**Background**

A science park has a 500 m walkway of photovoltaic glass tiles, bordered by gravel. Dust and stains cut the tiles' output, and hand cleaning closes the path. The park wants a solar-powered sidewalk cleaning robot that works unattended among walkers. We build outdoor machines from metal: one welder, two fitters, and an edge-finishing tumbler that takes pieces up to 300 mm long.

**Goals**

- Clean a strip at least 600 mm wide per pass, dry for dust and wet for stains. Sweepings may go onto the gravel.
- Carry 25 kg of water, enough for 15 minutes of spraying.
- Run 6 hours on a 24 V supply, with at least 90 W peak from the sun.
- Travel at 0.8 m/s and climb 1:12 ramps.
- Turn about within a 2 m circle and move sideways, without scuffing the glass.

**Constraints**

- 20 robots a year, at a unit cost below €12,000. Tooling for the whole project: €3,000.
- Fit a bay 1.8 m long, 1.0 m wide and 0.85 m high.
- At most 115 kg with water. Two people must be able to push a dead robot away.
- All wheels stay on the ground where one corner of the paving stands 40 mm out of plane. Cleaning gear is at least 60 mm clear of the ground in transit.
- Withstand 200 N down on any roof corner without tipping, 150 N sideways at the top of the highest structure, and a 200 N rearward knock on the end of the cleaning gear.
- Emergency stops to ISO 13850, at least 600 mm above ground, reachable at front and rear.
- Mate with the existing dock: two spring plates on the centreline, 374 and 432 mm above ground, for 14 mm round contacts, 10 A.
- Outdoors all year: rain, dust and full sun.

# The design

**Sweeping to the gravel**

The gravel margins settle the cleaning gear. A roller square across the path throws dirt ahead, so it needs a hopper and somebody to empty it. One roller at 45° ploughs dirt aside, but for 600 mm it must be 600/cos 45° = 849 mm long, takes 600 mm of the robot's length and pushes it sideways. Two rollers in a V halve that length, and their side forces cancel. Each brush is 379 mm long and ends 467 mm from the V's point, so the pair sweeps 2 × 467 × cos 45° = 660 mm. A fixed strip brush closes the gap at the point.

The rollers are 100 mm across and turn at 400 rpm. If all 23 N that the head leaves on the ground bore on one roller, at friction 0.6, it would need 23 × 0.6 × 0.05 = 0.7 N·m. A 100 W gearmotor gives 1.8 N·m through a toothed belt. The motor lies above the hood, inboard of its end plate, so it adds no width.

Four 0.3 L/min nozzles empty the 25 L tank in 21 minutes.

**Four wheels that don't skid**

Skid steering scuffs glass, and two steered wheels cannot move the robot sideways. So all four wheels steer ±90°, each with its tyre's contact under the steering axis. Turning about the wheelbase centre, the nose is the farthest point at 845 mm, which makes a 1.69 m circle.

Full, on a 67 kg dry budget centred 290 mm ahead of the rear axle, with water 312 mm behind it, the front axle carries (67 × 290 − 25 × 312)/500 = 23 kg, or 228 N. Each rear wheel then carries about 337 N. Turning one on the spot takes roughly 0.7 × 337 × 0.014 = 3.3 N·m. The servo gives 0.16 × 20 × 2 × 0.85 = 5.4 N·m through its planetary gear and a 2:1 spur pair. That pair also puts the servo 45 mm inboard, leaving the spindle's 14 mm bore free for the wheel's lead.

Sliding sideways, that wheel puts 236 N at the ground, 220 mm below the lower 6005 bearing. With centres 28 mm apart, the lower bearing sees about 2.1 kN, against 6.5 kN static. The same force bends the wheel bracket's 64 × 6 mm leg to about 155 MPa with the wheel's weight. I make it of S355, since 5052 yields near 193 MPa and would leave little for a kerb.

A 1:12 ramp asks 75 N, plus about 27 N of rolling drag: 2 N·m a wheel. The hub motors give 5 N·m and 120 rpm, or 1.0 m/s. Their brakes have hand releases, for pushing a dead robot.

**Paving that is out of plane**

Four rigid wheels would leave one in the air. Four sprung legs would each need a guide and damper. I fix the rear beam and let the front one rock ±8° on a single pin, worth 410 × tan 8° = 58 mm across the track. The pin is stainless, in acetal bushes that need no grease.

The rocker also carries the cleaning head, so the brushes lean with the front wheels. A single hinged arm would tip the head 19° when raised, and vertical slides would collect grit. A box arm below and two links above keep it level. They rise 5° toward the head, so a knock tends to lift it.

Two 104 N springs act at a ratio of 0.324 and carry 208 × 0.324 = 67 N of the head's 90 N. A castor takes the rest once the bristles are pressed in 4 mm. The self-locking 500 N actuator needs at most about 74 N to raise the head. A slot in its rod's eye lets the head float from 14.5 mm down to 65 mm up. At a ramp's crest the ground under the castor, 455 mm ahead of the front axle, falls away by 455/12 = 38 mm. With the castor's own 4 mm that makes 42 mm, so it hangs at least 27 mm clear there. A head that could follow would land on its outer end plates, which are 22 mm up: with the crest just ahead of them, the castor's ground lies 314/12 = 26 mm lower, and the head would sink 30 mm. The actuator's 30 mm stroke ends sooner and leaves the plates about 7 mm. The bristles beside them are pressed in by up to 14.5 mm there.

**Weight, and a shop without moulds**

€3,000 of tooling is €150 a robot in the first year, so moulded covers are out. Shell, covers, hoods and cradle are 5052 sheet, laser-cut and folded; this is why the body is faceted. The frame's tubes are 6061, sawn and TIG welded. Steel sheet of the same thickness would weigh 2.9 times as much. Bores that must line up are reamed after welding, because the heat moves them.

Small sheet-metal pieces are tumbled. Powder-coated ones over 300 mm are brushed by hand. Steering housings and lids are milled, and shafts and bushes are turned, and gears turned and hobbed. Belt guards, lead guards and the camera pod are printed in nylon. Motors, servos, actuator, tank, pump and all electronics but our own controller board are bought.

**Sun, battery and wet connectors**

An average 7.5 A from a 50 Ah pack lasts 6.7 hours. The battery hangs low between the rails, ahead of the wheelbase's middle, to balance the tank behind. The 950 × 580 mm roof gives about 95 W. Roof and dock feed only the pack's charge port, so the power switch turns off all but the charging circuit, even in sunlight.

The electronics sit on one heat-spreading plate in a sealed black box with a membrane breather. Its lid comes out through a hatch in the shell. Leads end in keyed plugs at 26 sealed sockets, and the plugs pass every hole on their route. The head's leads and hoses hang in a loop beside the links. Wheel leads run in printed guards, clear of the tyres.

Two latching stops each open two loops, one per contactor, so one welded contactor cannot keep the drives live. The scanner stands on a mast, to look over the roof. Brass contacts meet the dock from an acetal block on the tank's cradle.

**Building and reaching things**

Weldments come first, then what hangs on the end walls: pump, sensors and the tank's cradle. The steering units are next, each built complete before it is bolted to its beam. The rocker is pinned in from the front. Battery and box follow, then the head, tank, mast, shell, roof and covers.

For service, the battery tray hangs in keyholes: slacken four screws, slide it, and let it down. The rollers drop out through open slots. As bristles wear, the castor's stem goes up 10 mm between its nuts.

**Against the brief**

- Swept width: met, 660 mm against 600; missed past a ramp's crest, where the middle of the strip stays unswept for half a metre or more. To follow the slope the head must pitch as well as sink; how is still to be worked out. How well dust and stains come off is to be tested.
- Water: met, 25 L and 21 minutes against 15.
- Endurance: 6.7 hours by calculation; to be tested. Sun: about 95 W, against 90 W; the laminate's rated peak is to be confirmed.
- Speed and ramp: met, 1.0 m/s against 0.8 and 2 N·m of 5. Sweeping over a ramp's crest is to be tested: the outer end plates keep only about 7 mm above the glass there.
- Turning and sideways travel: met, 1.69 m of 2 and ±90°. The wheels roll in both moves, but twist on the spot when they are re-aimed at a standstill; whether that marks the glass is to be tested.
- Bay: met, 1600 × 888 × 744 mm in 1800 × 1000 × 850.
- Mass: 92 kg full on budget. My sum of the pieces runs nearer 76 kg dry, or 101 kg full, still inside 115 kg. To be weighed.
- Pushing when dead: brake releases are fitted; the effort is to be tested.
- Uneven paving: met, 58 mm against 40. Transit clearance: met on level ground, about 69 mm at the rollers' outer ends; missed at the foot of a ramp: 71 − 565/12 = 24 mm under the strip brush. Must the 60 mm hold there too? The park has to say; it would take a longer lift and reshaped hoods, which are still to be worked out.
- Roof corner: missed at the front with an empty tank. The rear wheels then carry 276 − 88 = 188 N and resist 188 × 0.205 = 39 N·m of roll, against 200 × 0.29 = 58 N·m, so one lifts and the frame leans onto the rocker's 8° stop, where it stands. The rocker needs a lock of at least 40 N·m against the frame, closed whenever the robot stands: 39 + 40 = 79 N·m then beats 58. It opens for driving, so that the wheels follow the paving; a push then still ends on the stop. That stays a miss unless the park, yet to be asked, allows the lean; otherwise the lock must also catch a push on the move. At a rear corner, with the tank full and the head down, the front wheels keep 228 − 44 − 92 = 92 N, so it doesn't tip, and the stringer sees 200 × 192/787 = 49 MPa beside a weld. A roof 150 mm longer at the rear would leave the front wheels 228 − 44 − 152 = 32 N and bring the stringer to 87 MPa, close to what welded 6061 bears. To be tested.
- Mast: pushed at the scanner's top, the tube sees about 13 MPa; the sheet wall behind its foot is to be tested. With an empty tank the push asks the rear axle for 150 × 0.515 − 102 × 0.229 = 54 N·m against roll, and it has 276 × 0.205 = 57 N·m, so a rear wheel only just stays down; with the rocker locked both axles resist together, 657 × 0.205 = 135 N·m against 150 × 0.744 = 112; to be tested too.
- Knock on the head: the lift arm sees about 29 MPa at its pivot holes; the whole head is to be tested.
- Stops: heights met, buttons mounted at the 600 mm asked. Reach met: one is 325 mm behind the nose, the other about 430 mm ahead of the rear contacts' tips. The full ISO 13850 function is to be tested.
- Among walkers: not shown. The model has no bumper and no sensor specified as safety-rated; one of them, and the stopping distance, must be settled before release.
- Dock: contact heights (374 and 432 mm) and diameter (14 mm) met; 10 A charging to be tested.
- Weather: sealed parts chosen; to be tested. The closed box's heat in full sun, and how pump and hoses are drained before frost, are still to be calculated and planned.
- Unit cost: not costed. Folded sheet, bought drives and no moulds serve it, and the tooling limit too. Priced lists of parts and jigs must show both, €12,000 and €3,000.

Some weak spots stay open. The steering has no brake: unless a sum shows that its unpowered gearing holds the wheels on a ramp, the servos need brakes. The end switches are the lift's only stops, and the arm would meet the hoods at 89 mm of lift, so no longer stroke may be fitted, and a hard stop below that height must be added. The rollers' outer ends hang about 1.4 mm low. With the castor set right up for worn bristles, the head has only 0.5 mm left to float down, so it sweeps hollows poorly; trials must set the wear at which the rollers are renewed. The acrylic windows craze if their screws are tightened beyond 0.3 N·m.

The model that follows has neither the rocker's lock nor a longer lift, nor the lift's hard stop, nor a head that pitches. For the lock it is still to be worked out what grips at any lean, where it fits between the rocker and the frame, and what opens it for driving and closes it when the power fails. The model can't be released before the lock is in it.

design.py (build123d, millimetres) builds the pieces and their assembly, and ends with product, the parts list, where each made piece names the folder of its shop programs. Its other words: bodies: what moves as one, the first standing still; joins: how the copies of a body hold; joints: a tree, each at 0 in the pose drawn; stops: copies that meet at the end of a range; loops: pins that close a linkage; couples: gears, screws, belts and cables; rolls: how it runs on the floor; springs: their two ends; cables: drawn only; order: each copy with the way it comes from, and how far; show: about six seconds of the product at work; along: threaded on before the wire is fixed; carries: the load of its use; yearly: how many are made in a year; spec: the ratings, loads, sizes and flows of such a product; drives: what moves each axis; tools: tool points with their payload. Part 1 of 4:

FILE: design.py
"""Solar sidewalk cleaning robot: four steered hub wheels, a lifting V of two roller brushes, water spray and a solar roof."""

import math

from build123d import *


YEARLY = 20
SIDES = (-1, 1)  # right, left
UP, DOWN, AHEAD, BACK, LEFT, RIGHT = (Vector(v) for v in ((0, 0, 1), (0, 0, -1), (1, 0, 0), (-1, 0, 0), (0, 1, 0), (0, -1, 0)))

# Sheet: thickness and inner bend radius
THIN, SHEET, WALL, PLATE, SLAB = 1.5, 2, 3, 5, 8
BEND_RADIUS = {THIN: 2, SHEET: 2, WALL: 4, PLATE: 7, 6: 8}
PITCH = {3: 0.5, 4: 0.7, 5: 0.8, 6: 1, 8: 1.25, 12: 1.75}
CLEAR = {3: 3.4, 4: 4.5, 5: 5.5, 6: 6.6, 8: 9, 12: 13.5}
CLINCH_HOLE, RIVET_NUT_D, RIVET_NUT_HEAD = {4: 5.4, 5: 6.4}, {5: 7, 6: 9}, 0.5
WIDE_CLEAR = 7  # for M6 screws into a weldment
GROMMET_HOLE, PLUG_HOLE = 20, 16  # both let a lead through with its plug on
CONTROL_HOLE = 22.3  # IEC 60947-5-1 mounting hole for 22 mm controls
EDGE, LEAD_IN, VENT = 0.3, 0.5, 4  # broken edges, chamfers of bores, vents for welding
SEAT_FIT = 0.02  # ball bearings, of clearance C3, sit so much tight in their housings at the most, and half as much on their shafts

# Chassis
MIDDLE, WHEELBASE, TRACK = 80, 500, 410
REAR_AXLE, FRONT_AXLE = MIDDLE - WHEELBASE / 2, MIDDLE + WHEELBASE / 2
BODY_LENGTH, BODY_HALF, CORNER, WAIST = 920, 250, 50, 513
BODY_REAR, BODY_FRONT = MIDDLE - BODY_LENGTH / 2, MIDDLE + BODY_LENGTH / 2
END_HALF = BODY_HALF - CORNER
REAR_WALL_FOOT, FRONT_WALL_FOOT = 195, 335
TUBE_W, TUBE_H, TUBE_WALL = 20, 40, 2  # frame and roof rails
RAIL_LENGTH, RAIL_Y, RAIL_Z = BODY_LENGTH - 2 * WALL, 98, 320
RAIL_INNER, RAIL_TOP, RAIL_UNDER = RAIL_Y - TUBE_W / 2, RAIL_Z + TUBE_H / 2, RAIL_Z - TUBE_H / 2
POST_D, POST_H, POST_THREAD = 14, 66, 16

# Axles: the rear one is fixed to the frame; the front one rocks and carries the lift, so that the head leans with the paving
BEAM_W, BEAM_H, BEAM_WALL, PIVOT_Z, ROCK = 25, 40, 3, 229, 8
BOSS_HOLE, BOSS_LENGTH, BOSS_BORE, BOSS_X = 30, 100, 20, FRONT_AXLE + 26
PIN_HOLE, PIN_LENGTH, PIN_GROOVE_D, PIN_CHAMFER = 16, 130, 11, 0.8
BOSS_D, PIN_D = BOSS_HOLE - 0.1, PIN_HOLE - 0.06
BUSH_FLANGE, BUSH_LENGTH, END_PLAY = 2, 14, 0.4
HANGER_GAP = BOSS_LENGTH / 2 + BUSH_FLANGE + END_PLAY
HANGER_FOOT, HANGER_WINDOW = 26, 36
KEEPER_RISE, KEEPER_SCREWS = 17, [(-14, 17), (14, 17)]
BUFFER_D, BUFFER_H = 20, 35
TONGUE_H, TONGUE_LENGTH, TONGUE_TOP, TONGUE_X, STAY_X, CHEEK_WAIST = 30, 155, 200, FRONT_AXLE - 10, FRONT_AXLE + 58, 212

# Wheel and its bracket; local +y points inboard
WHEEL_D, TYRE_W, RIM_D = 160, 56, 124
AXLE_Z, AXLE_D, AXLE_FLATS, AXLE_END = WHEEL_D / 2, 16, 14, 72
FORK_T, FORK_HALF, FORK_Y, FORK_TOP = 6, 32, 50, 192
FORK_SCREWS = [(x, y) for x in (-15.5, 15.5) for y in (-15.5, 15.5)]
STOP_R, STOP_SWING, STOP_PIN = 31.5, 95, 6
WHEEL_LEAD, LEAD_ROOM, COLLAR_D = 8, 9, 24  # three phases of 1.5 mm2, brake and encoder; it leaves the stator's collar behind the bracket's leg
LEAD_Y, LEAD_FLOOR, LEAD_WALL = FORK_Y - FORK_T - LEAD_ROOM / 2, WHEEL_D + 7, 2
LEAD_GUARD_SCREWS = [(s * 12, 125) for s in SIDES]

# Steering unit, heights from the housing's underside
HOUSING_Z, HOUSING_HALF, HOUSING_FACE, HOUSING_BACK, HOUSING_CORNER = 204, 37, 36, 78, 8
BARREL_H, GEAR_FLOOR, HOUSING_H = 50, 54, 78
STEER_BEARING = (25, 47, 12)  # 6005
BEARING_LEVELS, SHOULDER_D = (10, 38), 41
CIRCLIP_GROOVE_D, CIRCLIP_GROOVE_W, CIRCLIP_T = 49.5, 1.85, 1.75  # DIN 472 for a 47 bore
STOP_PIN_HOLE, STOP_GROOVE_W, STOP_GROOVE_DEPTH = STOP_PIN - 0.03, STOP_PIN + 1, 4.5
MODULE, GEAR_TEETH, PINION_TEETH, BACKLASH = 1.5, 40, 20, 0.1
SERVO_Y = MODULE * (GEAR_TEETH + PINION_TEETH) / 2
GEAR_ROOM_R, PINION_ROOM_R = 33, 20
GEAR_BORE, GEAR_HUB, GEAR_FACE, GEAR_KEY, GEAR_KEYWAY = 22, 6, 12, 6, 12.8  # DIN 6885-3 low key 6 x 4
PINION_BORE, PINION_FACE, PINION_H, PINION_KEY, PINION_KEYWAY, PINION_HUB_D = 14, 13, 21, 5, 9.3, 25  # DIN 6885 key 5 x 5
KEY_PLAY = 0.04  # D10 in the hubs
PINION_SCREW_Z = (PINION_FACE + PINION_H) / 2
SERVO_PILOT, SERVO_FLANGE, SERVO_H = 50, 9, 135  # 60 square servo flange, four M5 on a 70 circle
SERVO_BOLT = 70 / 2 * math.cos(math.radians(45))
SERVO_SCREWS_SHORT = [(s * SERVO_BOLT, SERVO_Y - SERVO_BOLT) for s in SIDES]
SERVO_SCREWS_LONG = [(s * SERVO_BOLT, SERVO_Y + SERVO_BOLT) for s in SIDES]
LID_SCREWS, LID_DOWELS, LID_THREAD = [(s * 28, -28) for s in SIDES], [(s * 31, SERVO_Y) for s in SIDES], 11
DOWEL_SLOT_W, DOWEL_SLOT_PLAY = 4.04, 0.5  # one dowel locates the lid; the other only clocks it, with this play each way along a slot
MOUNT_Z = PIVOT_Z - HOUSING_Z
MOUNT_SCREWS, MOUNT_DOWELS, MOUNT_THREAD = [(s * 27, z) for s in SIDES for z in (-13, 13)], [(s * 27, 0) for s in SIDES], 14
CLOCKING_HOLE = 6.3  # one dowel locates the housing on its end plate; the other only clocks it, in this wider hole
BEAM_LENGTH = TRACK - 2 * (HOUSING_FACE + SLAB)
LID_Z = HOUSING_Z + HOUSING_H
SERVO_Z = LID_Z + SLAB
GEAR_Z = HOUSING_Z + BARREL_H
SPINDLE_BORE, SPINDLE_PILOT, SPINDLE_FLANGE_D, SPINDLE_FLANGE, SEAL_LAND = 14, 20, 56, 10, 30
SPINDLE_SEAT = HOUSING_Z + BEARING_LEVELS[0] - FORK_TOP
SPINDLE_GEAR = GEAR_Z - FORK_TOP
SPINDLE_NUT = SPINDLE_GEAR + GEAR_HUB + GEAR_FACE
SPINDLE_NECK, SPINDLE_TOP, SPINDLE_THREAD = SPINDLE_NUT + 8, SERVO_Z + 2 - FORK_TOP, 20
LOWER_SEAL, LID_SEAL = (SEAL_LAND, STEER_BEARING[1], 7), (18, 26, 4)  # shaft, seat, width; the wheel's lead runs outside the greased room between them
KEY_LENGTH, KEY_H, KEY_DEPTH, KEY_Z = 14, 4, 2.5, SPINDLE_GEAR + 8

# Battery and electronics
BATTERY, BATTERY_X, PAD, PAD_FITTED = (260, 168, 210), 135, 6, 4
BARS, BAR_LENGTH, BAR_W, BAR_Z, BOBBIN_Y, BOBBIN_H = (25, 205), 264, 25, RAIL_TOP + POST_H, 118, 15
BATTERY_Z = BAR_Z - PAD_FITTED - BATTERY[2]
BATTERY_TRAY_Z, TRAY_FLANGE_Z = BATTERY_Z - PAD_FITTED - SHEET, RAIL_UNDER - RIVET_NUT_HEAD - SHEET
TRAY_SCREWS, KEYHOLE_D, KEYHOLE_SLIDE, GRIP_Y = (-85, 85), 11, 16, 146
RAIL_NUTS = (FRONT_AXLE, *(BATTERY_X + x for x in TRAY_SCREWS))
BOX_X, BOX_L, BOX_W, BOX_H, BOX_LIP = 90, 400, 280, 108, 18
GASKET, GASKET_FITTED, GASKET_SPACER = 3, 2, 8
BOX_Z = BAR_Z + SLAB + BOBBIN_H
DECK_Z = BOX_Z + THIN + PLATE
BOX_MOUNTS = [(x - BOX_X, s * BOBBIN_Y) for x in BARS for s in SIDES]
BOX_SCREW_PITCH = 90  # close enough for the thin lid to press the gasket all round
BOX_SCREWS = [(k * BOX_SCREW_PITCH, s * (BOX_W / 2 + 10.5)) for s in SIDES for k in (-2, -1, 0, 1, 2)] + [(s * (BOX_L / 2 + 10.5), k * BOX_SCREW_PITCH) for s in SIDES for k in (-1, 0, 1)]
SOCKET_PITCH, SOCKET_HOLE, SOCKET_FACE, SOCKET_BACK, PLUG_LENGTH = 36, 16.2, 5, 12, 35
SOCKETS = [((k - (count - 1) / 2) * SOCKET_PITCH, z) for count, z in ((7, 59), (6, 86)) for k in range(count)]  # in each end of the box
BREATHER_Z, BREATHER_HOLE, BREATHER_THREAD = 80, 12.2, 8  # in the right side, sheltered by the lip
DECK_HALF = BOX_L / 2 - SOCKET_BACK - 2  # the heat plate lifts out between the sockets
UNIT_FOOT = 3.5
UNITS = {  # length, width, height, and where they stand on the heat plate: x, y, turn
    "Motor driver": ((140, 70, 26), [(-115, y, 0) for y in (-76, 0, 76)]),
    "Solar charger": ((100, 60, 26), [(-5, -58, 90)]),
    "Fuse block": ((110, 56, 28), [(-8, 58, 90)]),
    "Contactor": ((62, 34, 28), [(75, 111, 0), (155, 111, 0)]),
    "Converter": ((80, 42, 22), [(54, 52, 90)]),
    "Computer": ((104, 92, 28), [(134, 44, 0)]),
}
BOARD, BOARD_AT, BOARD_T, PILLAR = (150, 100), (108, -58), 1.6, 10
BOARD_PLUGS = {"supply": (-50, 40), "stop": (-28, 40), "contactor": (-8, 40), "pump": (12, 40), "valve": (32, 40), "lift": (53, 40),
               "second stop": (64, 0), "second contactor": (64, -14), "drive rail": (32, -22),
               "CAN": (-48, -41), "computer": (-24, -41), "sonar": (0, -41), "level": (24, -41), "lift sensor": (46, -41)}
BOARD_HOLES = [(x, y) for x in (-70, 70) for y in (-45, 45)]

# Shell, side covers and roof
SHELL_TOP, SHELL_FOOT, SHELL_HALF, SHELL_TOP_HALF, SHELL_TOP_CORNER = 578, WAIST + 1, 238, 200, 27
SHELL_RADIUS, HATCH_L, HATCH_W = 4, 600, 318  # the hatch lies between the roof rails: the box's lid comes out through it, and its warm air too
ROOF_Y, ROOF_SCREW_X, ROOF_RAIL_LENGTH = 170, 340, 740
UPPER_RAIL_Z = SHELL_TOP - THIN - POST_H - TUBE_W / 2
PANEL_LEAD_X, KEY_HOLE = -250, 12
BRACKET_Y = ROOF_Y + TUBE_W / 2 + RIVET_NUT_HEAD
COVER_FOOT, COVER_ARCH, COVER_CREASE, COVER_TOP, COVER_LEAN = 274, 360, 563, 588, 30
COVER_OUTLINE = [(-358, COVER_FOOT, 12), (-79, COVER_FOOT, 3), (-71, COVER_ARCH, 3), (190, COVER_ARCH, 3), (277, COVER_FOOT, 3), (443, COVER_FOOT, 5), (598, 428, 22),
                 (438, COVER_CREASE, 0), (-275, COVER_CREASE, 0), (-358, 512, 8)]
COVER_SCREWS_REAR = [(-305, 523), (-261, 548), (-224, 548), (-311, 300)]
COVER_SCREWS_FRONT = [(455, 520), (415, 548), (384, 548), (471, 360)]
PANEL_L, PANEL_W, PANEL_X, PANEL_TOP, LAMINATE = 950, 580, 75, 654, 4  # it ends sooner at the rear, so that a lean on its corner leaves the front wheels their load
RIM_W, RIM_H, RIM_WALL = 12, 15, 1.5
RIM_SECTION = [(y, s * z) for s in SIDES for y, z in [(0, RIM_H / 2), (RIM_W, RIM_H / 2), (RIM_W, RIM_H / 2 - RIM_WALL), (RIM_WALL, RIM_H / 2 - RIM_WALL)][::-s]]
BEARER_X, BEARER_SCREW_Y = 278, 202
STRINGER_Y, STRINGER_LENGTH = 245, 910
LAMINATE_Z = PANEL_TOP - RIM_WALL - LAMINATE
BEARER_Z, BEARER_LENGTH = LAMINATE_Z - TUBE_W / 2, 2 * STRINGER_Y - TUBE_W
SHELF_Z = LAMINATE_Z - TUBE_W - RIVET_NUT_HEAD
BRACKET_BOLTS = [(24, 11), (0, 28)]  # toward the nearer end of the robot, and above the shell
POD_Z, POD_REACH, POD_HALF, POD_SCREW_Y = 546, 57, 26, 17
POD_X = BODY_REAR + POD_Z - SHELL_FOOT

# Mast and front sensors
MAST_X, MAST_TOP, MAST_LEAN, MAST_W = 670, 665, 31, 40
MAST_LENGTH = (MAST_X - BODY_FRONT - PLATE) / math.sin(math.radians(MAST_LEAN))
MAST_FOOT_Z = MAST_TOP - MAST_LENGTH * math.cos(math.radians(MAST_LEAN))
MAST_SCREWS = [(s * 31, z) for s in SIDES for z in (-36, 36)]
ANTENNA_DROP = 38
LIDAR_D, LIDAR_H = 100, 74
LIDAR_SCREWS = [(x, y) for x in (-29, 29) for y in (-29, 29)]
POWER_SWITCH, DEPTH_CAMERA = (-120, 462), (110, 462)  # on the front wall
STOP_SCREWS = COVER_SCREWS_REAR[1:3]  # on the left side
STOP_BUTTONS, STOP_Z = [(600, -62), (sum(x for x, _ in STOP_SCREWS) / 2, 318)], 600  # face up beside the mast and at the left rear corner, at the height of ISO 13850
STOP_GROMMETS = (-62, 470), (-200, 480)  # in the front wall and the left cover
CAMERA_SCREWS, SONARS = (-30, 30), [(s * 165, 380) for s in SIDES]
HEAD_GROMMETS = [(s * 68, z) for z in (368, 405) for s in SIDES]

# Tank and cradle
TANK_L, TANK_W, TANK_H, TANK_Z, TANK_WALL, TANK_ROUND = 192, 508, 282, 179, 3, 26
TANK_PLAY = 3  # a blown tank strays by 1 %
CRADLE_L, CRADLE_HALF = TANK_L + 2 * (TANK_PLAY + WALL), TANK_W / 2 + TANK_PLAY + WALL
TANK_X, CRADLE_REAR = BODY_REAR - CRADLE_L / 2, BODY_REAR - CRADLE_L
NECK_X, NECK_D, NECK_H, CAP_D, CAP_TOP = -8, 100, 26, 118, 29
DRAIN, DRAIN_D = (-66, -108), 21  # G1/2
HOSE_Z, LEVEL_SENSOR_Z = 499, 262
TRAY_RIM, TRAY_TAB, STRAP_LOW, STRAP_HIGH = 226, 256, 340, 392
TRAY_BACK = 320
TRAY_STUDS, STRAP_STUDS = [(s * y, z) for y, z in ((175, 212), (60, 212), (125, 306)) for s in SIDES], [(170, 354), (170, 378)]
DOCK_GAP, DOCK_FOOT_STUDS, BLOCK_STUDS = 35, [(s * 68, 204) for s in SIDES], [(31, 356), (31, 404)]
BLOCK_HALF, BLOCK_FOOT, BLOCK_TOP = 45, 345, 452
CONTACT_LEVELS, CONTACT_LENGTH = (374, 432), 56
CONTACT_SHANK, NUT_POCKET_HALF, NUT_POCKET = 31, 19, 15
CONTACT_NUT = 4  # each lead's terminal is clamped between two thin nuts, so that the acetal carries none of its pressure
TERMINAL_T, TERMINAL_REACH, TERMINAL_BARREL, TERMINAL_WIRE = 0.8, 16, 4, 2.4  # DIN 46234 8-2.5
CONDUIT_D, CONDUIT_SOCKET, CONDUIT_LENGTH = 28.5, 12, 170
CONDUIT_LIP, CONDUIT_GROOVE, CONDUIT_RIB, CONTACT_HOLE = CONDUIT_D - 0.8, CONDUIT_D + 0.2, 6, 8.2  # its first rib snaps in behind a lip
PUMP_Y, PUMP_Z, PUMP_PORT, PUMP_SCREWS = -8, 438, 60, [(y, z) for y in (-55, 25) for z in (-34, 34)]  # inside the rear wall
FITTING_Y, FITTING_SCREWS, PORT_Z, PORT_X = 128, [(-22, 0), (22, 0)], 26, 72
WET_SCREWS = [(at + y, PUMP_Z + z) for at, screws in ((PUMP_Y, PUMP_SCREWS), *((s * FITTING_Y, FITTING_SCREWS) for s in SIDES)) for y, z in screws]

# Brush head: w runs outward along a roller from the point of the V, u forward across it
APEX, WING_YAW = 792, 45  # the left wing mirrors the right one
WING_IN, WING_OUT = 67, 485
ROLLER_D, ROLLER_CORE_D = 100, 40
ROLLER_Z, BELT_CENTRES, BELT_LEAN = ROLLER_D / 2, 90, 12
MOTOR_U, MOTOR_Z = BELT_CENTRES * math.sin(math.radians(BELT_LEAN)), ROLLER_Z + BELT_CENTRES * math.cos(math.radians(BELT_LEAN))
HOOD = [(-74, 42), (-95, 134), (-20, 122), (135, 72), (135, 45)]
HOOD_NARROW = 112  # the front edge at the inner end
HEEL_U, HEEL_Z, MITRE = PLATE - WING_IN + 0.3, 133, 1.7  # the inner plates' rear edges and the hoods' mitred corners meet a gusset
WINDOW_W, WINDOW_SCREWS, WINDOW_AT, WINDOW_HALF = (84, WING_OUT - 4), (96, 282, 468), 27, 25
NOZZLE_SEATS = [(w, 120) for w in (180, 372)]  # along the roller, and down the hood's front: each fan wets 200 of the floor
ROLLER_BEARING = (12, 32, 10)  # 6201
CUP_D, CUP_H, CUP_FLOOR, CUP_SPIGOT, CUP_SCREW_U = 56, 14, 3, 25, 21.5
SHAFT_D, DISC_H, DRIVE_PIN_AT = 16, 5, 6
SHOULDER_W = CUP_FLOOR + ROLLER_BEARING[2] + DISC_H
ROLLER_FLOAT = 3  # the shaft slides in its inner bearing, against a wave spring
BELT_SET = (-1, 6)  # the housings go up to take the belt, which slides onto a pulley without flanges, and down to tighten it
BRUSH_LENGTH = WING_OUT - WING_IN - 2 * SHOULDER_W - ROLLER_FLOAT
PULLEY_D, PULLEY_H, PULLEY_W, SHAFT_FLAT = 30.7, 19, WING_OUT + PLATE + 3.5, 5  # HTD 5M, 20 teeth
SHAFT_INNER, SHAFT_OUTER = ROLLER_FLOAT + DISC_H + ROLLER_BEARING[2], PULLEY_W + PULLEY_H - (WING_OUT - SHOULDER_W)
BRUSH_MOTOR_D, BRUSH_MOTOR_L, BRUSH_MOTOR_PILOT = 46, 150, 26
BRUSH_MOTOR_SCREWS = [(x, y) for x in (-13, 13) for y in (-13, 13)]
GUARD_R, GUARD_H, GUARD_WALL, GUARD_SCREWS = 30, 27, 2.5, [(s * 7, 40) for s in SIDES]
PLATE_FOOT, OUTLET_Z = 22, 45  # the end plates stay clear of the paving, and the outer one is open ahead of the roller, where the dirt leaves
SKIRT_FOOT, SKIRT_SCREWS = 9, [(-62, 36), (-43, 36)]
NOSE_X, NOSE_Z, NOSE_HALF, NOSE_U = 925, 72, 24, 74
CASTOR_X, CASTOR_D, CASTOR_W, CASTOR_TRAIL, CASTOR_H, CASTOR_STEM = 810, 75, 24, 25, 100, 40
CASTOR_GAP, WEAR_SET, THIN_NUT = 4, 10, 6  # the bristles are pressed in by the gap; as they wear, the castor goes up between its two nuts
CASTOR_PLATE_Z = CASTOR_GAP + CASTOR_H + WEAR_SET + THIN_NUT
STRIP_X, STRIP_REACH, STRIP_SCREWS = 912, 138, [(-d, s * d) for d in (40, 90) for s in SIDES]  # it spans the V from roller to roller
CHEEK_BOLTS, TAB_U = [(20, 96), (62, 82)], (10, 72)
CHEEK_FOOT_Z, CHEEK_FOOT_W = CASTOR_PLATE_Z + SLAB, 28  # the cheek's fold runs down to the castor's plate

# Lift: a box arm and two links, which rise toward the head, so that a knock lifts it
LINK, LINK_W, LINK_SLOPE, LINK_RISE = 220, 24, 5, 80
ARM_W, ARM_H, ARM_HOLE = 60, 30, 20
LIFT_UP, LIFT_DOWN = 70, 14.5
CHEEK_Y, PIVOT_D, LINK_EYE, LINK_BUSH_H, LINK_PLAY = 45, 10, 14, 8, 0.5
CHEEK_INNER = CHEEK_Y - PLATE
PIVOT_HOLE, PIVOT_COLLAR, PIVOT_LENGTH = 6.1, 2, LINK_BUSH_H + 2 * LINK_PLAY
ARM_BOSS_D, ARM_BOSS_LENGTH = ARM_HOLE - 0.1, 2 * (CHEEK_INNER - LINK_PLAY - LINK_BUSH_H + PLATE)
ACTUATOR_PIN, SHOULDER_FIT = 8, 0.03
PIN_EYE, SPACER_D, SPACER_BORE = ACTUATOR_PIN + 0.1, 16, ACTUATOR_PIN + 0.2
LINK_Y = CHEEK_Y + LINK_PLAY + LINK_BUSH_H - PLATE
FRAME_PIVOTS = [(500, 180 + k * LINK_RISE) for k in (0, 1)]
HEAD_PIVOTS = [(x + LINK * math.cos(math.radians(LINK_SLOPE)), z + LINK * math.sin(math.radians(LINK_SLOPE))) for x, z in FRAME_PIVOTS]
ACTUATOR_TOP, ACTUATOR_END, EYE_W, FLOAT = (470, 292), (722, 230), 20, 28  # with the rod right out, the slot lets the head float from 14.5 down to 65 up
ACTUATOR_LENGTH = math.dist(ACTUATOR_TOP, ACTUATOR_END)
EYE_SPACER = CHEEK_INNER - EYE_W / 2 - END_PLAY
SPRING_D, SPRING_WIRE, SPRING_SHANK, SPRING_Y = 16, 2, 20, 29.5  # two springs of 104 N beside the actuator hang three quarters of the head's weight on the front wheels
HOOK_D, HOOK_GROOVE = SPRING_D - 2 * SPRING_WIRE, SPRING_WIRE + 0.4


# ---------------------------------------------------------------- Features


def outline(corners):
    """A face through the corners (x, y) or (x, y, radius)."""
    with BuildSketch() as shape:
        Polygon(*[tuple(c[:2]) for c in corners], align=None)
        for x, y, radius in (c for c in corners if len(c) > 2 and c[2]):
            fillet(shape.vertices().sort_by_distance((x, y, 0))[0], radius)
    return shape.sketch


def oblong(x0, x1, y0, y1, radius=0):
    return outline([(x0, y0, radius), (x1, y0, radius), (x1, y1, radius), (x0, y1, radius)])


def discs(points, d):
    with BuildSketch() as shape:
        with Locations(*points):
            Circle(d / 2)
    return shape.sketch


def slot(a, b, width):
    with BuildSketch() as shape:
        SlotCenterPoint(((a[0] + b[0]) / 2, (a[1] + b[1]) / 2), b, width)
    return shape.sketch


def hexagon(across_flats):
    with BuildSketch() as shape:
        RegularPolygon(across_flats / 2, 6, major_radius=False)
    return shape.sketch


def ring_of(count, radius, start=0):
    return [(radius * math.cos(a), radius * math.sin(a)) for a in (math.radians(start + 360 * k / count) for k in range(count))]


def pad(sketch, start, end, plane=Plane.XY, mode=Mode.ADD):
    """Extrudes a sketch from start to end along the plane's normal."""
    extrude(plane.offset(min(start, end)) * sketch, amount=abs(end - start), dir=plane.z_dir, mode=mode)


def pocket(sketch, start, end, plane=Plane.XY):
    pad(sketch, start, end, plane, Mode.SUBTRACT)


def hand_hole(sketch, start, end, edge):
    """An opening through a level sheet, its edges broken on both faces."""
    pocket(sketch, start, end)
    if edge:
        chamfer(edges(Select.LAST).filter_by(Plane.XY), edge)


def holes(points, d, start, end, plane=Plane.XY):
    pocket(discs(points, d), start, end, plane)


def turned(profile, plane=Plane.XY, mode=Mode.ADD):
    """Revolves a profile of (radius, height) about the plane's normal."""
    revolve(plane.location * (Plane.XZ * outline(profile)), Axis(plane.origin, plane.z_dir), mode=mode)


def blind_holes(points, d, depth, plane, core=None, beyond=0):
    """Holes that go down from the plane: d to the depth, then the drill's core a little further, and its point."""
    r = (core or d) / 2
    foot = [(r, -depth), (r, -depth - beyond)] if beyond else []
    for x, y in points:
        turned([(0, 0), (d / 2, 0), (d / 2, -depth), *foot, (0, -depth - beyond - 0.6 * r)], Plane(plane.location * Pos(x, y)), Mode.SUBTRACT)


def tapped_holes(points, m, depth, plane):
    blind_holes(points, m, depth, plane, m - PITCH[m], 3 * PITCH[m])


def lead_ins(d, bottom, top, at=(0, 0)):
    """Chamfers both mouths of an upright bore."""
    for z, way in ((bottom, 1), (top, -1)):
        turned([(0, z), (d / 2 + LEAD_IN, z), (d / 2 - 0.1, z + way * (LEAD_IN + 0.1)), (0, z + way * (LEAD_IN + 0.1))], Plane(Pos(*at)), Mode.SUBTRACT)


def sleeve(outer, bore, start, end, edge=EDGE):
    """The profile of a tube with its outer edges broken."""
    return [(bore / 2, start), (outer / 2 - edge, start), (outer / 2, start + edge), (outer / 2, end - edge), (outer / 2 - edge, end), (bore / 2, end)]


def box_tube(width, height, wall, length, plane):
    pad(oblong(-width / 2, width / 2, -height / 2, height / 2), -length / 2, length / 2, plane)
    pocket(oblong(wall - width / 2, width / 2 - wall, wall - height / 2, height / 2 - wall), -length / 2, length / 2, plane)


def sides_of(ring):
    return list(zip(ring, ring[1:] + ring[:1]))


def common_side(one, other):
    """The sides of two facets that lie on one another, and whether they run the same way."""
    for i, (a, b) in enumerate(sides_of(one)):
        way = (b - a).normalized()
        for j, (c, d) in enumerate(sides_of(other)):
            ends = sorted(((c - a).dot(way), (d - a).dot(way)))
            if max((c - a).cross(way).length, (d - a).cross(way).length) < 1e-4 and min(ends[1], (b - a).length) - max(ends[0], 0) > 1:
                return i, j, (d - c).dot(way) > 0


def folded(facets, t, out, radius=None, seam=0.3, relief=1.5, edge=0):
    """Sheet metal. Facets are corners (x, y, z) or (x, y, z, radius) on the face that looks toward out; each is bent from the first earlier one that it meets, and keeps a seam to the others.
    The cut edges of its outline are broken by edge, on both faces."""
    r, facets = radius or BEND_RADIUS[t], [list(f) for f in facets]
    ring = lambda k: [Vector(*c[:3]) for c in facets[k]]
    normal = lambda k: sum((a.cross(b) for a, b in sides_of(ring(k))), Vector()).normalized()
    if normal(0).dot(Vector(out)) < 0:
        facets[0].reverse()
    setback, bends = {}, []
    for k in range(1, len(facets)):
        neighbours = [n for n in range(k) if common_side(ring(n), ring(k))]
        if common_side(ring(neighbours[0]), ring(k))[2]:
            facets[k].reverse()
        for n in neighbours:
            i, j, _ = common_side(ring(n), ring(k))
            a, b = sides_of(ring(n))[i]
            angle, convex = normal(n).get_angle(normal(k)), normal(k).dot((b - a).cross(normal(n))) > 0
            half = math.tan(math.radians(angle / 2))
            setback[n, i] = setback[k, j] = (r + t * convex) * half if n == neighbours[0] else t * convex * half + seam
            if n == neighbours[0]:
                bends.append(((n, i), (k, j), angle, convex))
    bent, spans = {side for bend in bends for side in bend[:2]}, {}
    for k in range(len(facets)):
        n, points, corners = normal(k), ring(k), []
        ways = [(b - a).normalized() for a, b in sides_of(points)]
        plane = Plane(points[0], x_dir=ways[0], z_dir=n)
        for i, p in enumerate(points):
            h = (i - 1) % len(points)
            p += (ways[i] * setback.get((k, h), 0) - ways[h] * setback.get((k, i), 0)) / ways[h].cross(ways[i]).dot(n)
            ends = [p - ways[h] * relief, p + ways[i] * relief] if {(k, h), (k, i)} <= bent else [p]
            spans.setdefault((k, h), []).append(ends[0])
            spans.setdefault((k, i), []).append(ends[-1])
            corners += [(*tuple(plane.to_local_coords(e))[:2], *facets[k][i][3:]) for e in ends]
        facet = extrude(plane * outline(corners), amount=t, dir=-n, mode=Mode.PRIVATE).solid()
        if edge:
            roots = [Edge.make_line(*(p - n * depth for p in spans[side])) for side in bent if side[0] == k for depth in (0, t)]
            facet = facet.chamfer(edge, None, [e for face in facet.faces().filter_by(plane) for e in face.edges() if all(root.distance_to(e @ 0.5) > 1e-4 for root in roots)])
        add(facet)
    for parent, child, angle, convex in bends:
        n, (a, b), root = normal(parent[0]), sides_of(ring(parent[0]))[parent[1]], spans[parent][0]
        way = (b - a).normalized()
        reach = [sorted((p - root).dot(way) for p in spans[side]) for side in (parent, child)]
        section = oblong(max(e[0] for e in reach), min(e[1] for e in reach), -t, 0).face()
        if edge and round(angle) == 90:  # the short ends of the other bends are drawn square
            section = section.chamfer_2d(edge, edge, section.vertices())
        revolve(Plane(root, x_dir=way, z_dir=way.cross(n)) * section, Axis(root - n * (r + t), way) if convex else Axis(root + n * r, -way), angle)


def involute_teeth(teeth):
    """A spur gear's outline, 20 degrees, with a tooth on +x."""
    pitch_r = MODULE * teeth / 2
    base, tip, root = pitch_r * math.cos(math.radians(20)), pitch_r + MODULE, pitch_r - 1.25 * MODULE
    roll = lambda r: math.tan(a := math.acos(min(base / r, 1))) - a
    half = lambda r: (math.pi * MODULE / 2 - BACKLASH) / (2 * pitch_r) + roll(pitch_r) - roll(r)
    start, fillet_turn = root + 0.38 * MODULE, 0.38 * MODULE / root
    flank = [(root, half(start) + fillet_turn), (root + 0.11 * MODULE, half(start) + 0.3 * fillet_turn), *((r, half(r)) for r in (start + (tip - start) * k / 4 for k in range(5)))]
    at = lambda r, a: (r * math.cos(a), r * math.sin(a))
    with BuildSketch() as shape:
        with BuildLine():
            for k in range(teeth):
                a, step = 2 * math.pi * k / teeth, 2 * math.pi / teeth
                Spline(*[at(r, a - h) for r, h in flank])
                ThreePointArc(at(tip, a - half(tip)), at(tip, a), at(tip, a + half(tip)))
                Spline(*[at(r, a + h) for r, h in reversed(flank)])
                Line(at(root, a + flank[0][1]), at(root, a + step - flank[0][1]))
        make_face()
    return shape.sketch


def both(half):
    """Closes half an outline by its mirror image in the first coordinate."""
    return [*half, *[(-c[0], *c[1:]) for c in reversed(half) if c[0]]]


def frame(origin, z_dir=UP, x_dir=None):
    z_dir = Vector(z_dir).normalized()
    return Plane(Vector(origin), x_dir=x_dir or (AHEAD if abs(z_dir.X) < 1e-6 else UP.cross(z_dir)), z_dir=z_dir)


def spot(origin, z_dir=UP, x_dir=None):
    return frame(origin, z_dir, x_dir).location


def outward(side):
    return Vector(-math.cos(math.radians(WING_YAW)), side * math.sin(math.radians(WING_YAW)), 0)


def forward(side):
    return Vector(math.sin(math.radians(WING_YAW)), side * math.cos(math.radians(WING_YAW)), 0)


def wing(side, w, u, z, apex=APEX):
    """A point of the brush head, by its place along and across that side's roller."""
    return Vector(apex, 0, z) + outward(side) * w + forward(side) * u


def hood_face(side, facet, apex=APEX):
    """The plane of a hood's facet, from the crease between its top and its front: x is w, and y runs down the front facet or up the top one."""
    (u0, z0), (u1, z1) = HOOD[2], HOOD[1 if facet == "top" else 3]
    down = (forward(side) * (u1 - u0) + UP * (z1 - z0)).normalized()
    normal = outward(side).cross(down)
    return wing(side, 0, u0, z0, apex), down, normal if normal.Z > 0 else -normal


def on_hood(side, facet, w, along, lift=0, apex=APEX):
    origin, down, normal = hood_face(side, facet, apex)
    return frame(origin + outward(side) * w + down * along + normal * lift, normal, outward(side))


def on_belt_line(across, along):
    """(u, z) of a point that is measured from the roller toward its motor."""
    a = math.radians(BELT_LEAN)
    return across * math.cos(a) + along * math.sin(a), ROLLER_Z - across * math.sin(a) + along * math.cos(a)


def unit_screws(name):
    (length, _, _), stands = UNITS[name]
    return [(x + s * (length / 2 - 6) * (not turn), y + s * (length / 2 - 6) * bool(turn)) for x, y, turn in stands for s in SIDES]


POD_FACE = frame((0, 0, 0), (-1, 0, 1), LEFT)  # the shell's rear facet, about the camera's axis


# ---------------------------------------------------------------- Frame: aluminium, TIG welded in a jig, black powder coat


def make_main_rail():
    with BuildPart() as rail:
        box_tube(TUBE_W, TUBE_H, TUBE_WALL, RAIL_LENGTH, Plane.YZ)
        holes([(x - MIDDLE, 0) for x in RAIL_NUTS], RIVET_NUT_D[6], -TUBE_H, 0)
    return rail.part


def make_upper_rail():
    with BuildPart() as rail:
        box_tube(TUBE_W, TUBE_W, TUBE_WALL, RAIL_LENGTH, Plane.YZ)
        holes([(0, 0)], VENT, -TUBE_W, 0)
    return rail.part


def end_wall(way, face, foot, cover_screws, ear_reach, edge):
    """An end of the black body: its face, two corner facets, and two ears that carry the side covers. way is +1 at the front."""
    facets, x = [[(0, y, z) for y, z in both([*face, (END_HALF, foot), (END_HALF, WAIST)])]], -way * CORNER
    for s in SIDES:
        facets.append([(0, s * END_HALF, foot), (x, s * BODY_HALF, foot), (x, s * BODY_HALF, WAIST), (0, s * END_HALF, WAIST)])
        ear = [(0, foot, 0), (36, foot, 6), (36, 380, 60), (120, 500, 20), (120, 560, 6), (ear_reach, 560, 6), (12, 526, 3), (12, WAIST, 1.5), (0, WAIST, 0)]
        facets.append([(x - way * d, s * BODY_HALF, z, r) for d, z, r in ear])
    folded(facets, WALL, (way, 0, 0), edge=edge)
    holes([(x - MIDDLE - way * BODY_LENGTH / 2, z) for x, z in cover_screws], CLINCH_HOLE[5], -BODY_HALF, BODY_HALF, Plane.XZ)


def make_rear_wall(edge=EDGE):
    with BuildPart() as wall:
        end_wall(-1, [], REAR_WALL_FOOT, COVER_SCREWS_REAR, 58, edge)
        holes(TRAY_STUDS + [(s * y, z) for s in SIDES for y, z in STRAP_STUDS], CLEAR[6], 0, WALL, Plane.YZ)
        holes(WET_SCREWS, CLINCH_HOLE[4], 0, WALL, Plane.YZ)
        holes([(0, HOSE_Z)], GROMMET_HOLE, 0, WALL, Plane.YZ)
        holes([(0, LEVEL_SENSOR_Z)], CONTROL_HOLE, 0, WALL, Plane.YZ)
    return wall.part


def make_front_wall(edge=EDGE):
    with BuildPart() as wall:
        end_wall(1, [(RAIL_INNER - 10, FRONT_WALL_FOOT), (RAIL_INNER - 6, RAIL_UNDER - 4), (RAIL_INNER + TUBE_W + 4, RAIL_UNDER - 4)], FRONT_WALL_FOOT, COVER_SCREWS_FRONT, 60, edge)
        holes([(y, MAST_FOOT_Z + z) for y, z in MAST_SCREWS], CLINCH_HOLE[5], -WALL, 0, Plane.YZ)
        holes([(0, MAST_FOOT_Z), STOP_GROMMETS[0], *HEAD_GROMMETS], GROMMET_HOLE, -WALL, 0, Plane.YZ)
        holes([POWER_SWITCH, *SONARS], CONTROL_HOLE, -WALL, 0, Plane.YZ)
        holes([DEPTH_CAMERA], PLUG_HOLE, -WALL, 0, Plane.YZ)
        holes([(DEPTH_CAMERA[0] + y, DEPTH_CAMERA[1]) for y in CAMERA_SCREWS], CLEAR[4], -WALL, 0, Plane.YZ)
    return wall.part


def hanger():
    """The plate that hangs an axle between the main rails, about the rocker's pivot."""
    pad(outline(both([(HANGER_FOOT, -21, 8), (RAIL_INNER, RAIL_UNDER - PIVOT_Z - 4), (RAIL_INNER, RAIL_TOP - PIVOT_Z - 4)])), 0, SLAB)
    pocket(outline(both([(HANGER_FOOT, HANGER_WINDOW, 8), (64, 90, 8)])), 0, SLAB)


def make_axle_hanger():
    with BuildPart() as plate:
        hanger()
    return plate.part


def make_rocker_hanger():
    with BuildPart() as plate:
        hanger()
        holes([(0, 0)], PIN_HOLE, 0, SLAB)
        holes(KEEPER_SCREWS, 5, 0, SLAB)
    return plate.part


def make_hanger_tie():
    """Makes both hangers carry the front wheels' push."""
    with BuildPart() as tie:
        pad(oblong(-HANGER_GAP, HANGER_GAP, -HANGER_FOOT, HANGER_FOOT), 0, PLATE)
    return tie.part


def make_axle_beam():
    with BuildPart() as beam:
        box_tube(BEAM_W, BEAM_H, BEAM_WALL, BEAM_LENGTH, Plane.XZ)
        holes([(0, BEAM_LENGTH / 4)], VENT, -BEAM_H, 0)
    return beam.part


def make_rocker_beam():
    with BuildPart() as beam:
        add(make_axle_beam())
        holes([(0, 0)], BOSS_HOLE, -BEAM_W, BEAM_W, Plane.YZ)
    return beam.part


def make_axle_end_plate():
    with BuildPart() as plate:
        pad(oblong(-HOUSING_HALF, HOUSING_HALF, -24, 24, 4), 0, SLAB)
        holes(MOUNT_SCREWS, CLEAR[8], 0, SLAB)
        holes(MOUNT_DOWELS[:1], 6, 0, SLAB)
        holes(MOUNT_DOWELS[1:], CLOCKING_HOLE, 0, SLAB)
    return plate.part


def boss(d, bore, length):
    with BuildPart() as tube:
        turned(sleeve(d, bore, -length / 2, length / 2, LEAD_IN))
        lead_ins(bore, -length / 2, length / 2)
    return tube.part


def make_rocker_boss():
    return boss(BOSS_D, BOSS_BORE, BOSS_LENGTH)


def make_tongue():
    """A box between the lift's cheeks, which brings the head's twist back to the rocker beam."""
    with BuildPart() as tongue:
        box_tube(2 * CHEEK_INNER, TONGUE_H, TUBE_WALL, TONGUE_LENGTH, Plane.YZ)
    return tongue.part


def make_boss_stay():
    """Stands on the tongue and holds the front of the boss; about the rocker's pivot."""
    with BuildPart() as stay:
        pad(outline(both([(CHEEK_INNER, TONGUE_TOP - PIVOT_Z), (CHEEK_INNER, CHEEK_WAIST - PIVOT_Z), (14, 22, 10)])), 0, PLATE)
        holes([(0, 0)], BOSS_HOLE, 0, PLATE)
    return stay.part


def flanged_bush(bore, seat, flange_d, flange, length):
    return [(bore / 2, 0), (flange_d / 2, 0), (flange_d / 2, flange), (seat / 2, flange), (seat / 2, length - 0.6), (seat / 2 - 0.3, length), (bore / 2, length)]


# The bushes' bores close by 0.1 when they are pressed in, and their flanges are shut in.
ROCKER_BUSH = flanged_bush(PIN_HOLE + 0.15, BOSS_BORE + 0.1, 28, BUSH_FLANGE, BUSH_LENGTH)
LINK_BUSH = flanged_bush(PIVOT_D + 0.15, LINK_EYE + 0.1, 20, LINK_BUSH_H - PLATE, LINK_BUSH_H)


def turned_bush(profile):
    with BuildPart() as bush:
        turned(profile)
        lead_ins(2 * profile[0][0], 0, profile[-1][1])
    return bush.part


def make_rocker_bush():
    return turned_bush(ROCKER_BUSH)


PIN_GROOVE = (4.8, 4.8 + WALL + 0.2)


def make_rocker_pin():
    with BuildPart() as pin:
        turned(sleeve(PIN_D, 0, 0, PIN_LENGTH, PIN_CHAMFER))
        turned([(PIN_GROOVE_D / 2, PIN_GROOVE[0]), (PIN_D, PIN_GROOVE[0]), (PIN_D, PIN_GROOVE[1]), (PIN_GROOVE_D / 2, PIN_GROOVE[1])], mode=Mode.SUBTRACT)
    return pin.part


def make_keeper():
    with BuildPart() as plate:
        pad(oblong(-23, 23, PIN_GROOVE_D / 2 + 0.2, KEEPER_RISE + 9, 3), 0, WALL)
        holes(KEEPER_SCREWS, CLEAR[5], 0, WALL)
    return plate.part


def make_post():
    with BuildPart() as post:
        turned(sleeve(POST_D, 0, 0, POST_H))
        tapped_holes([(0, 0)], 6, POST_THREAD, Plane.XY.offset(POST_H))
    return post.part


def open_box(length, width, side_h, end_h):
    """The facets of a floor on z = 0 with four walls."""
    x, y = length / 2, width / 2
    floor = [(-x, -y, 0), (x, -y, 0), (x, y, 0), (-x, y, 0)]
    sides = [[(-x, s * y, 0), (x, s * y, 0), (x, s * y, side_h), (-x, s * y, side_h)] for s in SIDES]
    ends = [[(s * x, -y, 0), (s * x, y, 0), (s * x, y, end_h), (s * x, -y, end_h)] for s in SIDES]
    return [floor, *sides, *ends]


def cheek_holes(arm, link, actuator, start, end, plane=Plane.XY):
    for points, d in ((arm, PIVOT_D), (link, PIVOT_HOLE), (actuator, ACTUATOR_PIN)):
        holes(points, d, start, end, plane)


def make_lift_cheek():
    """Drawn as it stands: x from the front axle, y above the floor. It hooks under the rocker beam, and its waist passes under the front hanger."""
    back, foot, beam = BEAM_W / 2, TONGUE_TOP - TONGUE_H - 4, (PIVOT_Z - BEAM_H / 2, PIVOT_Z + BEAM_H / 2)
    on_cheek = lambda point: [(point[0] - FRONT_AXLE, point[1])]
    with BuildPart() as cheek:
        pad(outline([(-back, foot, 6), (186, foot, 14), (186, 272, 14), (152, 314, 14), (122, 314, 14), (104, CHEEK_WAIST, 10), (56, CHEEK_WAIST, 10), (22, beam[1]),
                     (back, beam[1]), (back, beam[0]), (-back, beam[0])]), -PLATE / 2, PLATE / 2)
        cheek_holes(*(on_cheek(point) for point in (*FRAME_PIVOTS, ACTUATOR_TOP)), -PLATE, PLATE)
    return cheek.part


# ---------------------------------------------------------------- Steering unit


def gear_case():
    return oblong(-HOUSING_HALF, HOUSING_HALF, -HOUSING_HALF, HOUSING_BACK, HOUSING_CORNER)


def barrel():
    r = HOUSING_HALF - 1
    return outline([(-HOUSING_HALF, -HOUSING_HALF, r), (HOUSING_HALF, -HOUSING_HALF, r), (HOUSING_HALF, HOUSING_FACE), (-HOUSING_HALF, HOUSING_FACE)])


def gear_room():
    with BuildSketch() as room:
        Circle(GEAR_ROOM_R)
        add(slot((0, 0), (0, SERVO_Y), 2 * PINION_ROOM_R))
    return room.sketch


def stop_groove():
    with BuildSketch() as groove:
        with BuildLine(mode=Mode.PRIVATE) as arc:
            CenterArc((0, 0), STOP_R, -90 - STOP_SWING, 2 * STOP_SWING)
        SlotArc(arc.wire(), STOP_GROOVE_W)
    return groove.sketch


MOUNT_FACE = frame((0, HOUSING_FACE, MOUNT_Z), LEFT)
DOWEL_DEPTH, HOUSING_BORE = 9, STEER_BEARING[1] - SEAT_FIT


def make_steering_housing():
    seat, groove = HOUSING_BORE / 2, BEARING_LEVELS[0]
    with BuildPart() as housing:
        pad(barrel(), 0, BARREL_H)
        pad(gear_case(), BARREL_H, HOUSING_H)
        pocket(gear_room(), GEAR_FLOOR, HOUSING_H)
        turned([(0, 0), (seat + LEAD_IN, 0), (seat, LEAD_IN), (seat, BARREL_H), (SHOULDER_D / 2, BARREL_H), (SHOULDER_D / 2, GEAR_FLOOR), (0, GEAR_FLOOR)], mode=Mode.SUBTRACT)
        holes([(0, 0)], CIRCLIP_GROOVE_D, groove - CIRCLIP_GROOVE_W, groove)
        pocket(stop_groove(), 0, STOP_GROOVE_DEPTH)
        tapped_holes(LID_SCREWS + SERVO_SCREWS_LONG, 5, LID_THREAD, Plane.XY.offset(HOUSING_H))
        blind_holes(LID_DOWELS, 4, DOWEL_DEPTH, Plane.XY.offset(HOUSING_H), 3.8, 1)
        tapped_holes(MOUNT_SCREWS, 8, MOUNT_THREAD, MOUNT_FACE)
        blind_holes(MOUNT_DOWELS, 6, DOWEL_DEPTH, MOUNT_FACE, 5.8, 1)
    return housing.part


def dowel_slot():
    x, y = LID_DOWELS[1]
    return slot((x - DOWEL_SLOT_PLAY, y), (x + DOWEL_SLOT_PLAY, y), DOWEL_SLOT_W)


def make_steering_lid():
    """Laid on liquid gasket, as the servo is on it."""
    with BuildPart() as lid:
        pad(gear_case(), 0, SLAB)
        holes([(0, SERVO_Y)], SERVO_PILOT, 0, SLAB)
        lead_ins(SERVO_PILOT, 0, SLAB, (0, SERVO_Y))
        holes([(0, 0)], LID_SEAL[0] + 2, 0, SLAB)
        turned([(0, SLAB), (LID_SEAL[1] / 2 + LEAD_IN, SLAB), (LID_SEAL[1] / 2, SLAB - LEAD_IN), (LID_SEAL[1] / 2, SLAB - LID_SEAL[2]), (0, SLAB - LID_SEAL[2])], mode=Mode.SUBTRACT)
        holes(LID_SCREWS + SERVO_SCREWS_LONG, CLEAR[5], 0, SLAB)
        holes(SERVO_SCREWS_SHORT, 5, 0, SLAB)
        holes(LID_DOWELS[:1], 4, 0, SLAB)
        pocket(dowel_slot(), 0, SLAB)
    return lid.part


JOURNAL_D = STEER_BEARING[0] + SEAT_FIT / 2
SPINDLE_UPPER = [  # from the top down to the flange's rim
    (LID_SEAL[0] / 2 - 0.5, SPINDLE_TOP), (LID_SEAL[0] / 2, SPINDLE_TOP - 1.5), (LID_SEAL[0] / 2, SPINDLE_NECK),
    (SPINDLE_THREAD / 2, SPINDLE_NECK - 1), (SPINDLE_THREAD / 2, SPINDLE_NUT - 2),
    (GEAR_BORE / 2 - 0.5, SPINDLE_NUT - 2), (GEAR_BORE / 2 - 0.02, SPINDLE_NUT - 2.5), (GEAR_BORE / 2 - 0.02, SPINDLE_GEAR - 0.5),
    (JOURNAL_D / 2 - 0.5, SPINDLE_GEAR - 0.5), (JOURNAL_D / 2, SPINDLE_GEAR - 1), (JOURNAL_D / 2, SPINDLE_SEAT),
    (SEAL_LAND / 2 - 0.5, SPINDLE_SEAT), (SEAL_LAND / 2, SPINDLE_SEAT - 1.5), (SEAL_LAND / 2, SPINDLE_FLANGE),
    (SPINDLE_FLANGE_D / 2 - 0.5, SPINDLE_FLANGE), (SPINDLE_FLANGE_D / 2, SPINDLE_FLANGE - 0.5), (SPINDLE_FLANGE_D / 2, 0)]
SPINDLE_LOWER = [(SPINDLE_PILOT / 2 - 0.52, -FORK_T), (SPINDLE_PILOT / 2 - 0.02, 0.5 - FORK_T), (SPINDLE_PILOT / 2 - 0.02, 0)]
SPINDLE_RELIEF = (18.4, SPINDLE_NUT - 2, SPINDLE_NUT)
KEY_SEAT = frame((GEAR_BORE / 2 - KEY_DEPTH, 0, KEY_Z), AHEAD, UP)


def relief(d, start, end):
    turned([(d / 2, start), (d, start), (d, end), (d / 2, end)], mode=Mode.SUBTRACT)


def key_outline():
    return slot(((GEAR_KEY - KEY_LENGTH) / 2, 0), ((KEY_LENGTH - GEAR_KEY) / 2, 0), GEAR_KEY)


def make_spindle():
    with BuildPart() as spindle:
        turned([(SPINDLE_BORE / 2, SPINDLE_TOP), *SPINDLE_UPPER, *reversed(SPINDLE_LOWER), (SPINDLE_BORE / 2, SPINDLE_LOWER[0][1])])
        relief(*SPINDLE_RELIEF)
        lead_ins(SPINDLE_BORE, SPINDLE_LOWER[0][1], SPINDLE_TOP)
        pocket(key_outline(), 0, GEAR_KEY, KEY_SEAT)
        holes(FORK_SCREWS, 6, 0, SPINDLE_FLANGE)
    return spindle.part

BEARING_SPACER = (30, STEER_BEARING[0] + 0.2, BEARING_LEVELS[1] - BEARING_LEVELS[0] - STEER_BEARING[2])


def make_bearing_spacer():
    with BuildPart() as spacer:
        turned(sleeve(BEARING_SPACER[0], BEARING_SPACER[1], 0, BEARING_SPACER[2]))
    return spacer.part


GEAR_HUB_D = 31


def make_steering_gear():
    with BuildPart() as gear:
        pad(involute_teeth(GEAR_TEETH), GEAR_HUB, GEAR_HUB + GEAR_FACE)
        pad(discs([(0, 0)], GEAR_HUB_D), 0, GEAR_HUB)
        holes([(0, 0)], GEAR_BORE, 0, GEAR_HUB + GEAR_FACE)
        lead_ins(GEAR_BORE, 0, GEAR_HUB + GEAR_FACE)
        pocket(oblong(0, GEAR_KEYWAY, -(GEAR_KEY + KEY_PLAY) / 2, (GEAR_KEY + KEY_PLAY) / 2), 0, GEAR_HUB + GEAR_FACE)
    return gear.part


def make_steering_pinion():
    with BuildPart() as pinion:
        pad(involute_teeth(PINION_TEETH), 0, PINION_FACE)
        pad(discs([(0, 0)], PINION_HUB_D), PINION_FACE, PINION_H)
        holes([(0, 0)], PINION_BORE, 0, PINION_H)
        lead_ins(PINION_BORE, 0, PINION_H)
        pocket(oblong(0, PINION_KEYWAY, -(PINION_KEY + KEY_PLAY) / 2, (PINION_KEY + KEY_PLAY) / 2), 0, PINION_H)
        holes([(0, PINION_SCREW_Z)], 4, -PINION_HUB_D, 0, Plane.YZ)
    return pinion.part


def axle_section(play=0):
    with BuildSketch() as shape:
        Circle((AXLE_D + play) / 2)
        Rectangle(AXLE_FLATS + play, 2 * AXLE_D, mode=Mode.INTERSECT)
    return shape.sketch


def make_wheel_bracket():
    """About the steering axis, with its top on z = 0."""
    axle = AXLE_Z - FORK_TOP
    top = [(x, y, 0, r) for x, y, r in both([(FORK_HALF, -41, 26), (FORK_HALF, FORK_Y, 0)])]
    leg = [(x, FORK_Y, z, r) for x, z, r in both([(FORK_HALF, 0, 0), (FORK_HALF, -50, 30), (22, axle - 22, 18)])]
    with BuildPart() as bracket:
        folded([top, leg], FORK_T, UP)
        holes([(0, 0)], SPINDLE_PILOT, -FORK_T, 0)
        holes(FORK_SCREWS, CLEAR[6], -FORK_T, 0)
        holes([(0, -STOP_R)], STOP_PIN_HOLE, -FORK_T, 0)
        pocket(axle_section(0.3), -FORK_T, 0, frame((0, FORK_Y, axle), LEFT))
        holes([(x, z - FORK_TOP) for x, z in LEAD_GUARD_SCREWS], 4, -FORK_Y, 0, Plane.XZ)
    return bracket.part


def make_lead_guard():
    """A channel inside the bracket, which keeps the wheel's lead off the tyre all the way to the spindle; z is above the floor."""
    leg, under, foot, half = FORK_Y - FORK_T, FORK_TOP - FORK_T, AXLE_Z + COLLAR_D / 2 + 4, LEAD_ROOM / 2
    side, end = leg - LEAD_ROOM, -SPINDLE_BORE / 2
    with BuildPart() as guard:
        pad(outline([(leg, foot), (leg, under, BEND_RADIUS[FORK_T] + 0.5), (end - LEAD_WALL, under), (end - LEAD_WALL, LEAD_FLOOR, 8), (side - LEAD_WALL, LEAD_FLOOR, 17), (side - LEAD_WALL, foot)]),
            -half - LEAD_WALL, half + LEAD_WALL, Plane.YZ)
        pad(slot(*LEAD_GUARD_SCREWS, 10), -leg, -side, Plane.XZ)
        pocket(outline([(leg, foot), (leg, under), (end, under), (end, LEAD_FLOOR + LEAD_WALL, 6), (side, LEAD_FLOOR + LEAD_WALL, 19), (side, foot)]), -half, half, Plane.YZ)
        holes(LEAD_GUARD_SCREWS, 2.7, -leg, -side, Plane.XZ)
    return guard.part


# ---------------------------------------------------------------- Battery clamp and electronics box


def make_battery_tray(edge=EDGE):
    """With its four screws slackened it hangs in keyholes. It is drawn back and let down by its two grips, and then slides out between the wheels."""
    x, y, z = BATTERY[0] / 2 + 5, RAIL_INNER, TRAY_FLANGE_Z - BATTERY_TRAY_Z
    flanges = [[(a, s * b, z, r) for a, b, r in both([(x, y, 0), (x, y + TUBE_W + 2, 4), (66, y + TUBE_W + 2, 6), (60, GRIP_Y, 12)])] for s in SIDES]
    with BuildPart() as tray:
        folded(open_box(2 * x, 2 * y, z, 60) + flanges, SHEET, DOWN, edge=edge)
        for s in SIDES:
            hand_hole(slot((-34, s * (GRIP_Y - 23)), (34, s * (GRIP_Y - 23)), 24), z, z + SHEET, edge)
            for at in TRAY_SCREWS:
                pocket(slot((at, s * RAIL_Y), (at + KEYHOLE_SLIDE, s * RAIL_Y), WIDE_CLEAR), z, z + SHEET)
                holes([(at + KEYHOLE_SLIDE, s * RAIL_Y)], KEYHOLE_D, z, z + SHEET)
    return tray.part


def make_battery_bar():
    with BuildPart() as bar:
        pad(oblong(-BAR_W / 2, BAR_W / 2, -BAR_LENGTH / 2, BAR_LENGTH / 2), 0, SLAB)
        holes([(0, s * RAIL_Y) for s in SIDES], WIDE_CLEAR, 0, SLAB)
        holes([(0, s * BOBBIN_Y) for s in SIDES], 6, 0, SLAB)
    return bar.part


def make_battery_pad():
    with BuildPart() as foam:
        pad(oblong(-BAR_W / 2, BAR_W / 2, -75, 75), 0, PAD)
    return foam.part


def make_electronics_box():
    """Black, like its lid, so that it radiates what the heat plate brings to its floor."""
    x, y, lip_x, lip_y = BOX_L / 2, BOX_W / 2, BOX_L / 2 + BOX_LIP, BOX_W / 2 + BOX_LIP
    lips = [[(-x, s * y, BOX_H), (x, s * y, BOX_H), (lip_x, s * lip_y, BOX_H), (-lip_x, s * lip_y, BOX_H)] for s in SIDES]
    lips += [[(s * x, -y, BOX_H), (s * x, y, BOX_H), (s * lip_x, lip_y, BOX_H), (s * lip_x, -lip_y, BOX_H)] for s in SIDES]
    with BuildPart() as box:
        folded(open_box(BOX_L, BOX_W, BOX_H, BOX_H) + lips, THIN, DOWN)  # the corner seams are closed with sealant
        holes(BOX_MOUNTS, CLEAR[6], 0, THIN)
        holes(BOX_SCREWS, CLINCH_HOLE[4], BOX_H, BOX_H + THIN)
        holes(SOCKETS, SOCKET_HOLE, -x, x, Plane.YZ)  # M16 x 1.5 panel sockets
        holes([(0, BREATHER_Z)], BREATHER_HOLE, 0, y, Plane.XZ)  # M12 x 1.5 breather
    return box.part


def lid_outline():
    return oblong(-BOX_L / 2 - BOX_LIP, BOX_L / 2 + BOX_LIP, -BOX_W / 2 - BOX_LIP, BOX_W / 2 + BOX_LIP, 6)


def make_box_lid():
    with BuildPart() as lid:
        pad(lid_outline(), 0, THIN)
        holes(BOX_SCREWS, CLEAR[4], 0, THIN)
    return lid.part


def make_box_gasket():
    with BuildPart() as gasket:
        pad(lid_outline(), 0, GASKET)
        pocket(oblong(-BOX_L / 2 - 1, BOX_L / 2 + 1, -BOX_W / 2 - 1, BOX_W / 2 + 1, 3), 0, GASKET)
        holes(BOX_SCREWS, GASKET_SPACER, 0, GASKET)
    return gasket.part


PILLARS = [(BOARD_AT[0] + x, BOARD_AT[1] + y) for x, y in BOARD_HOLES]
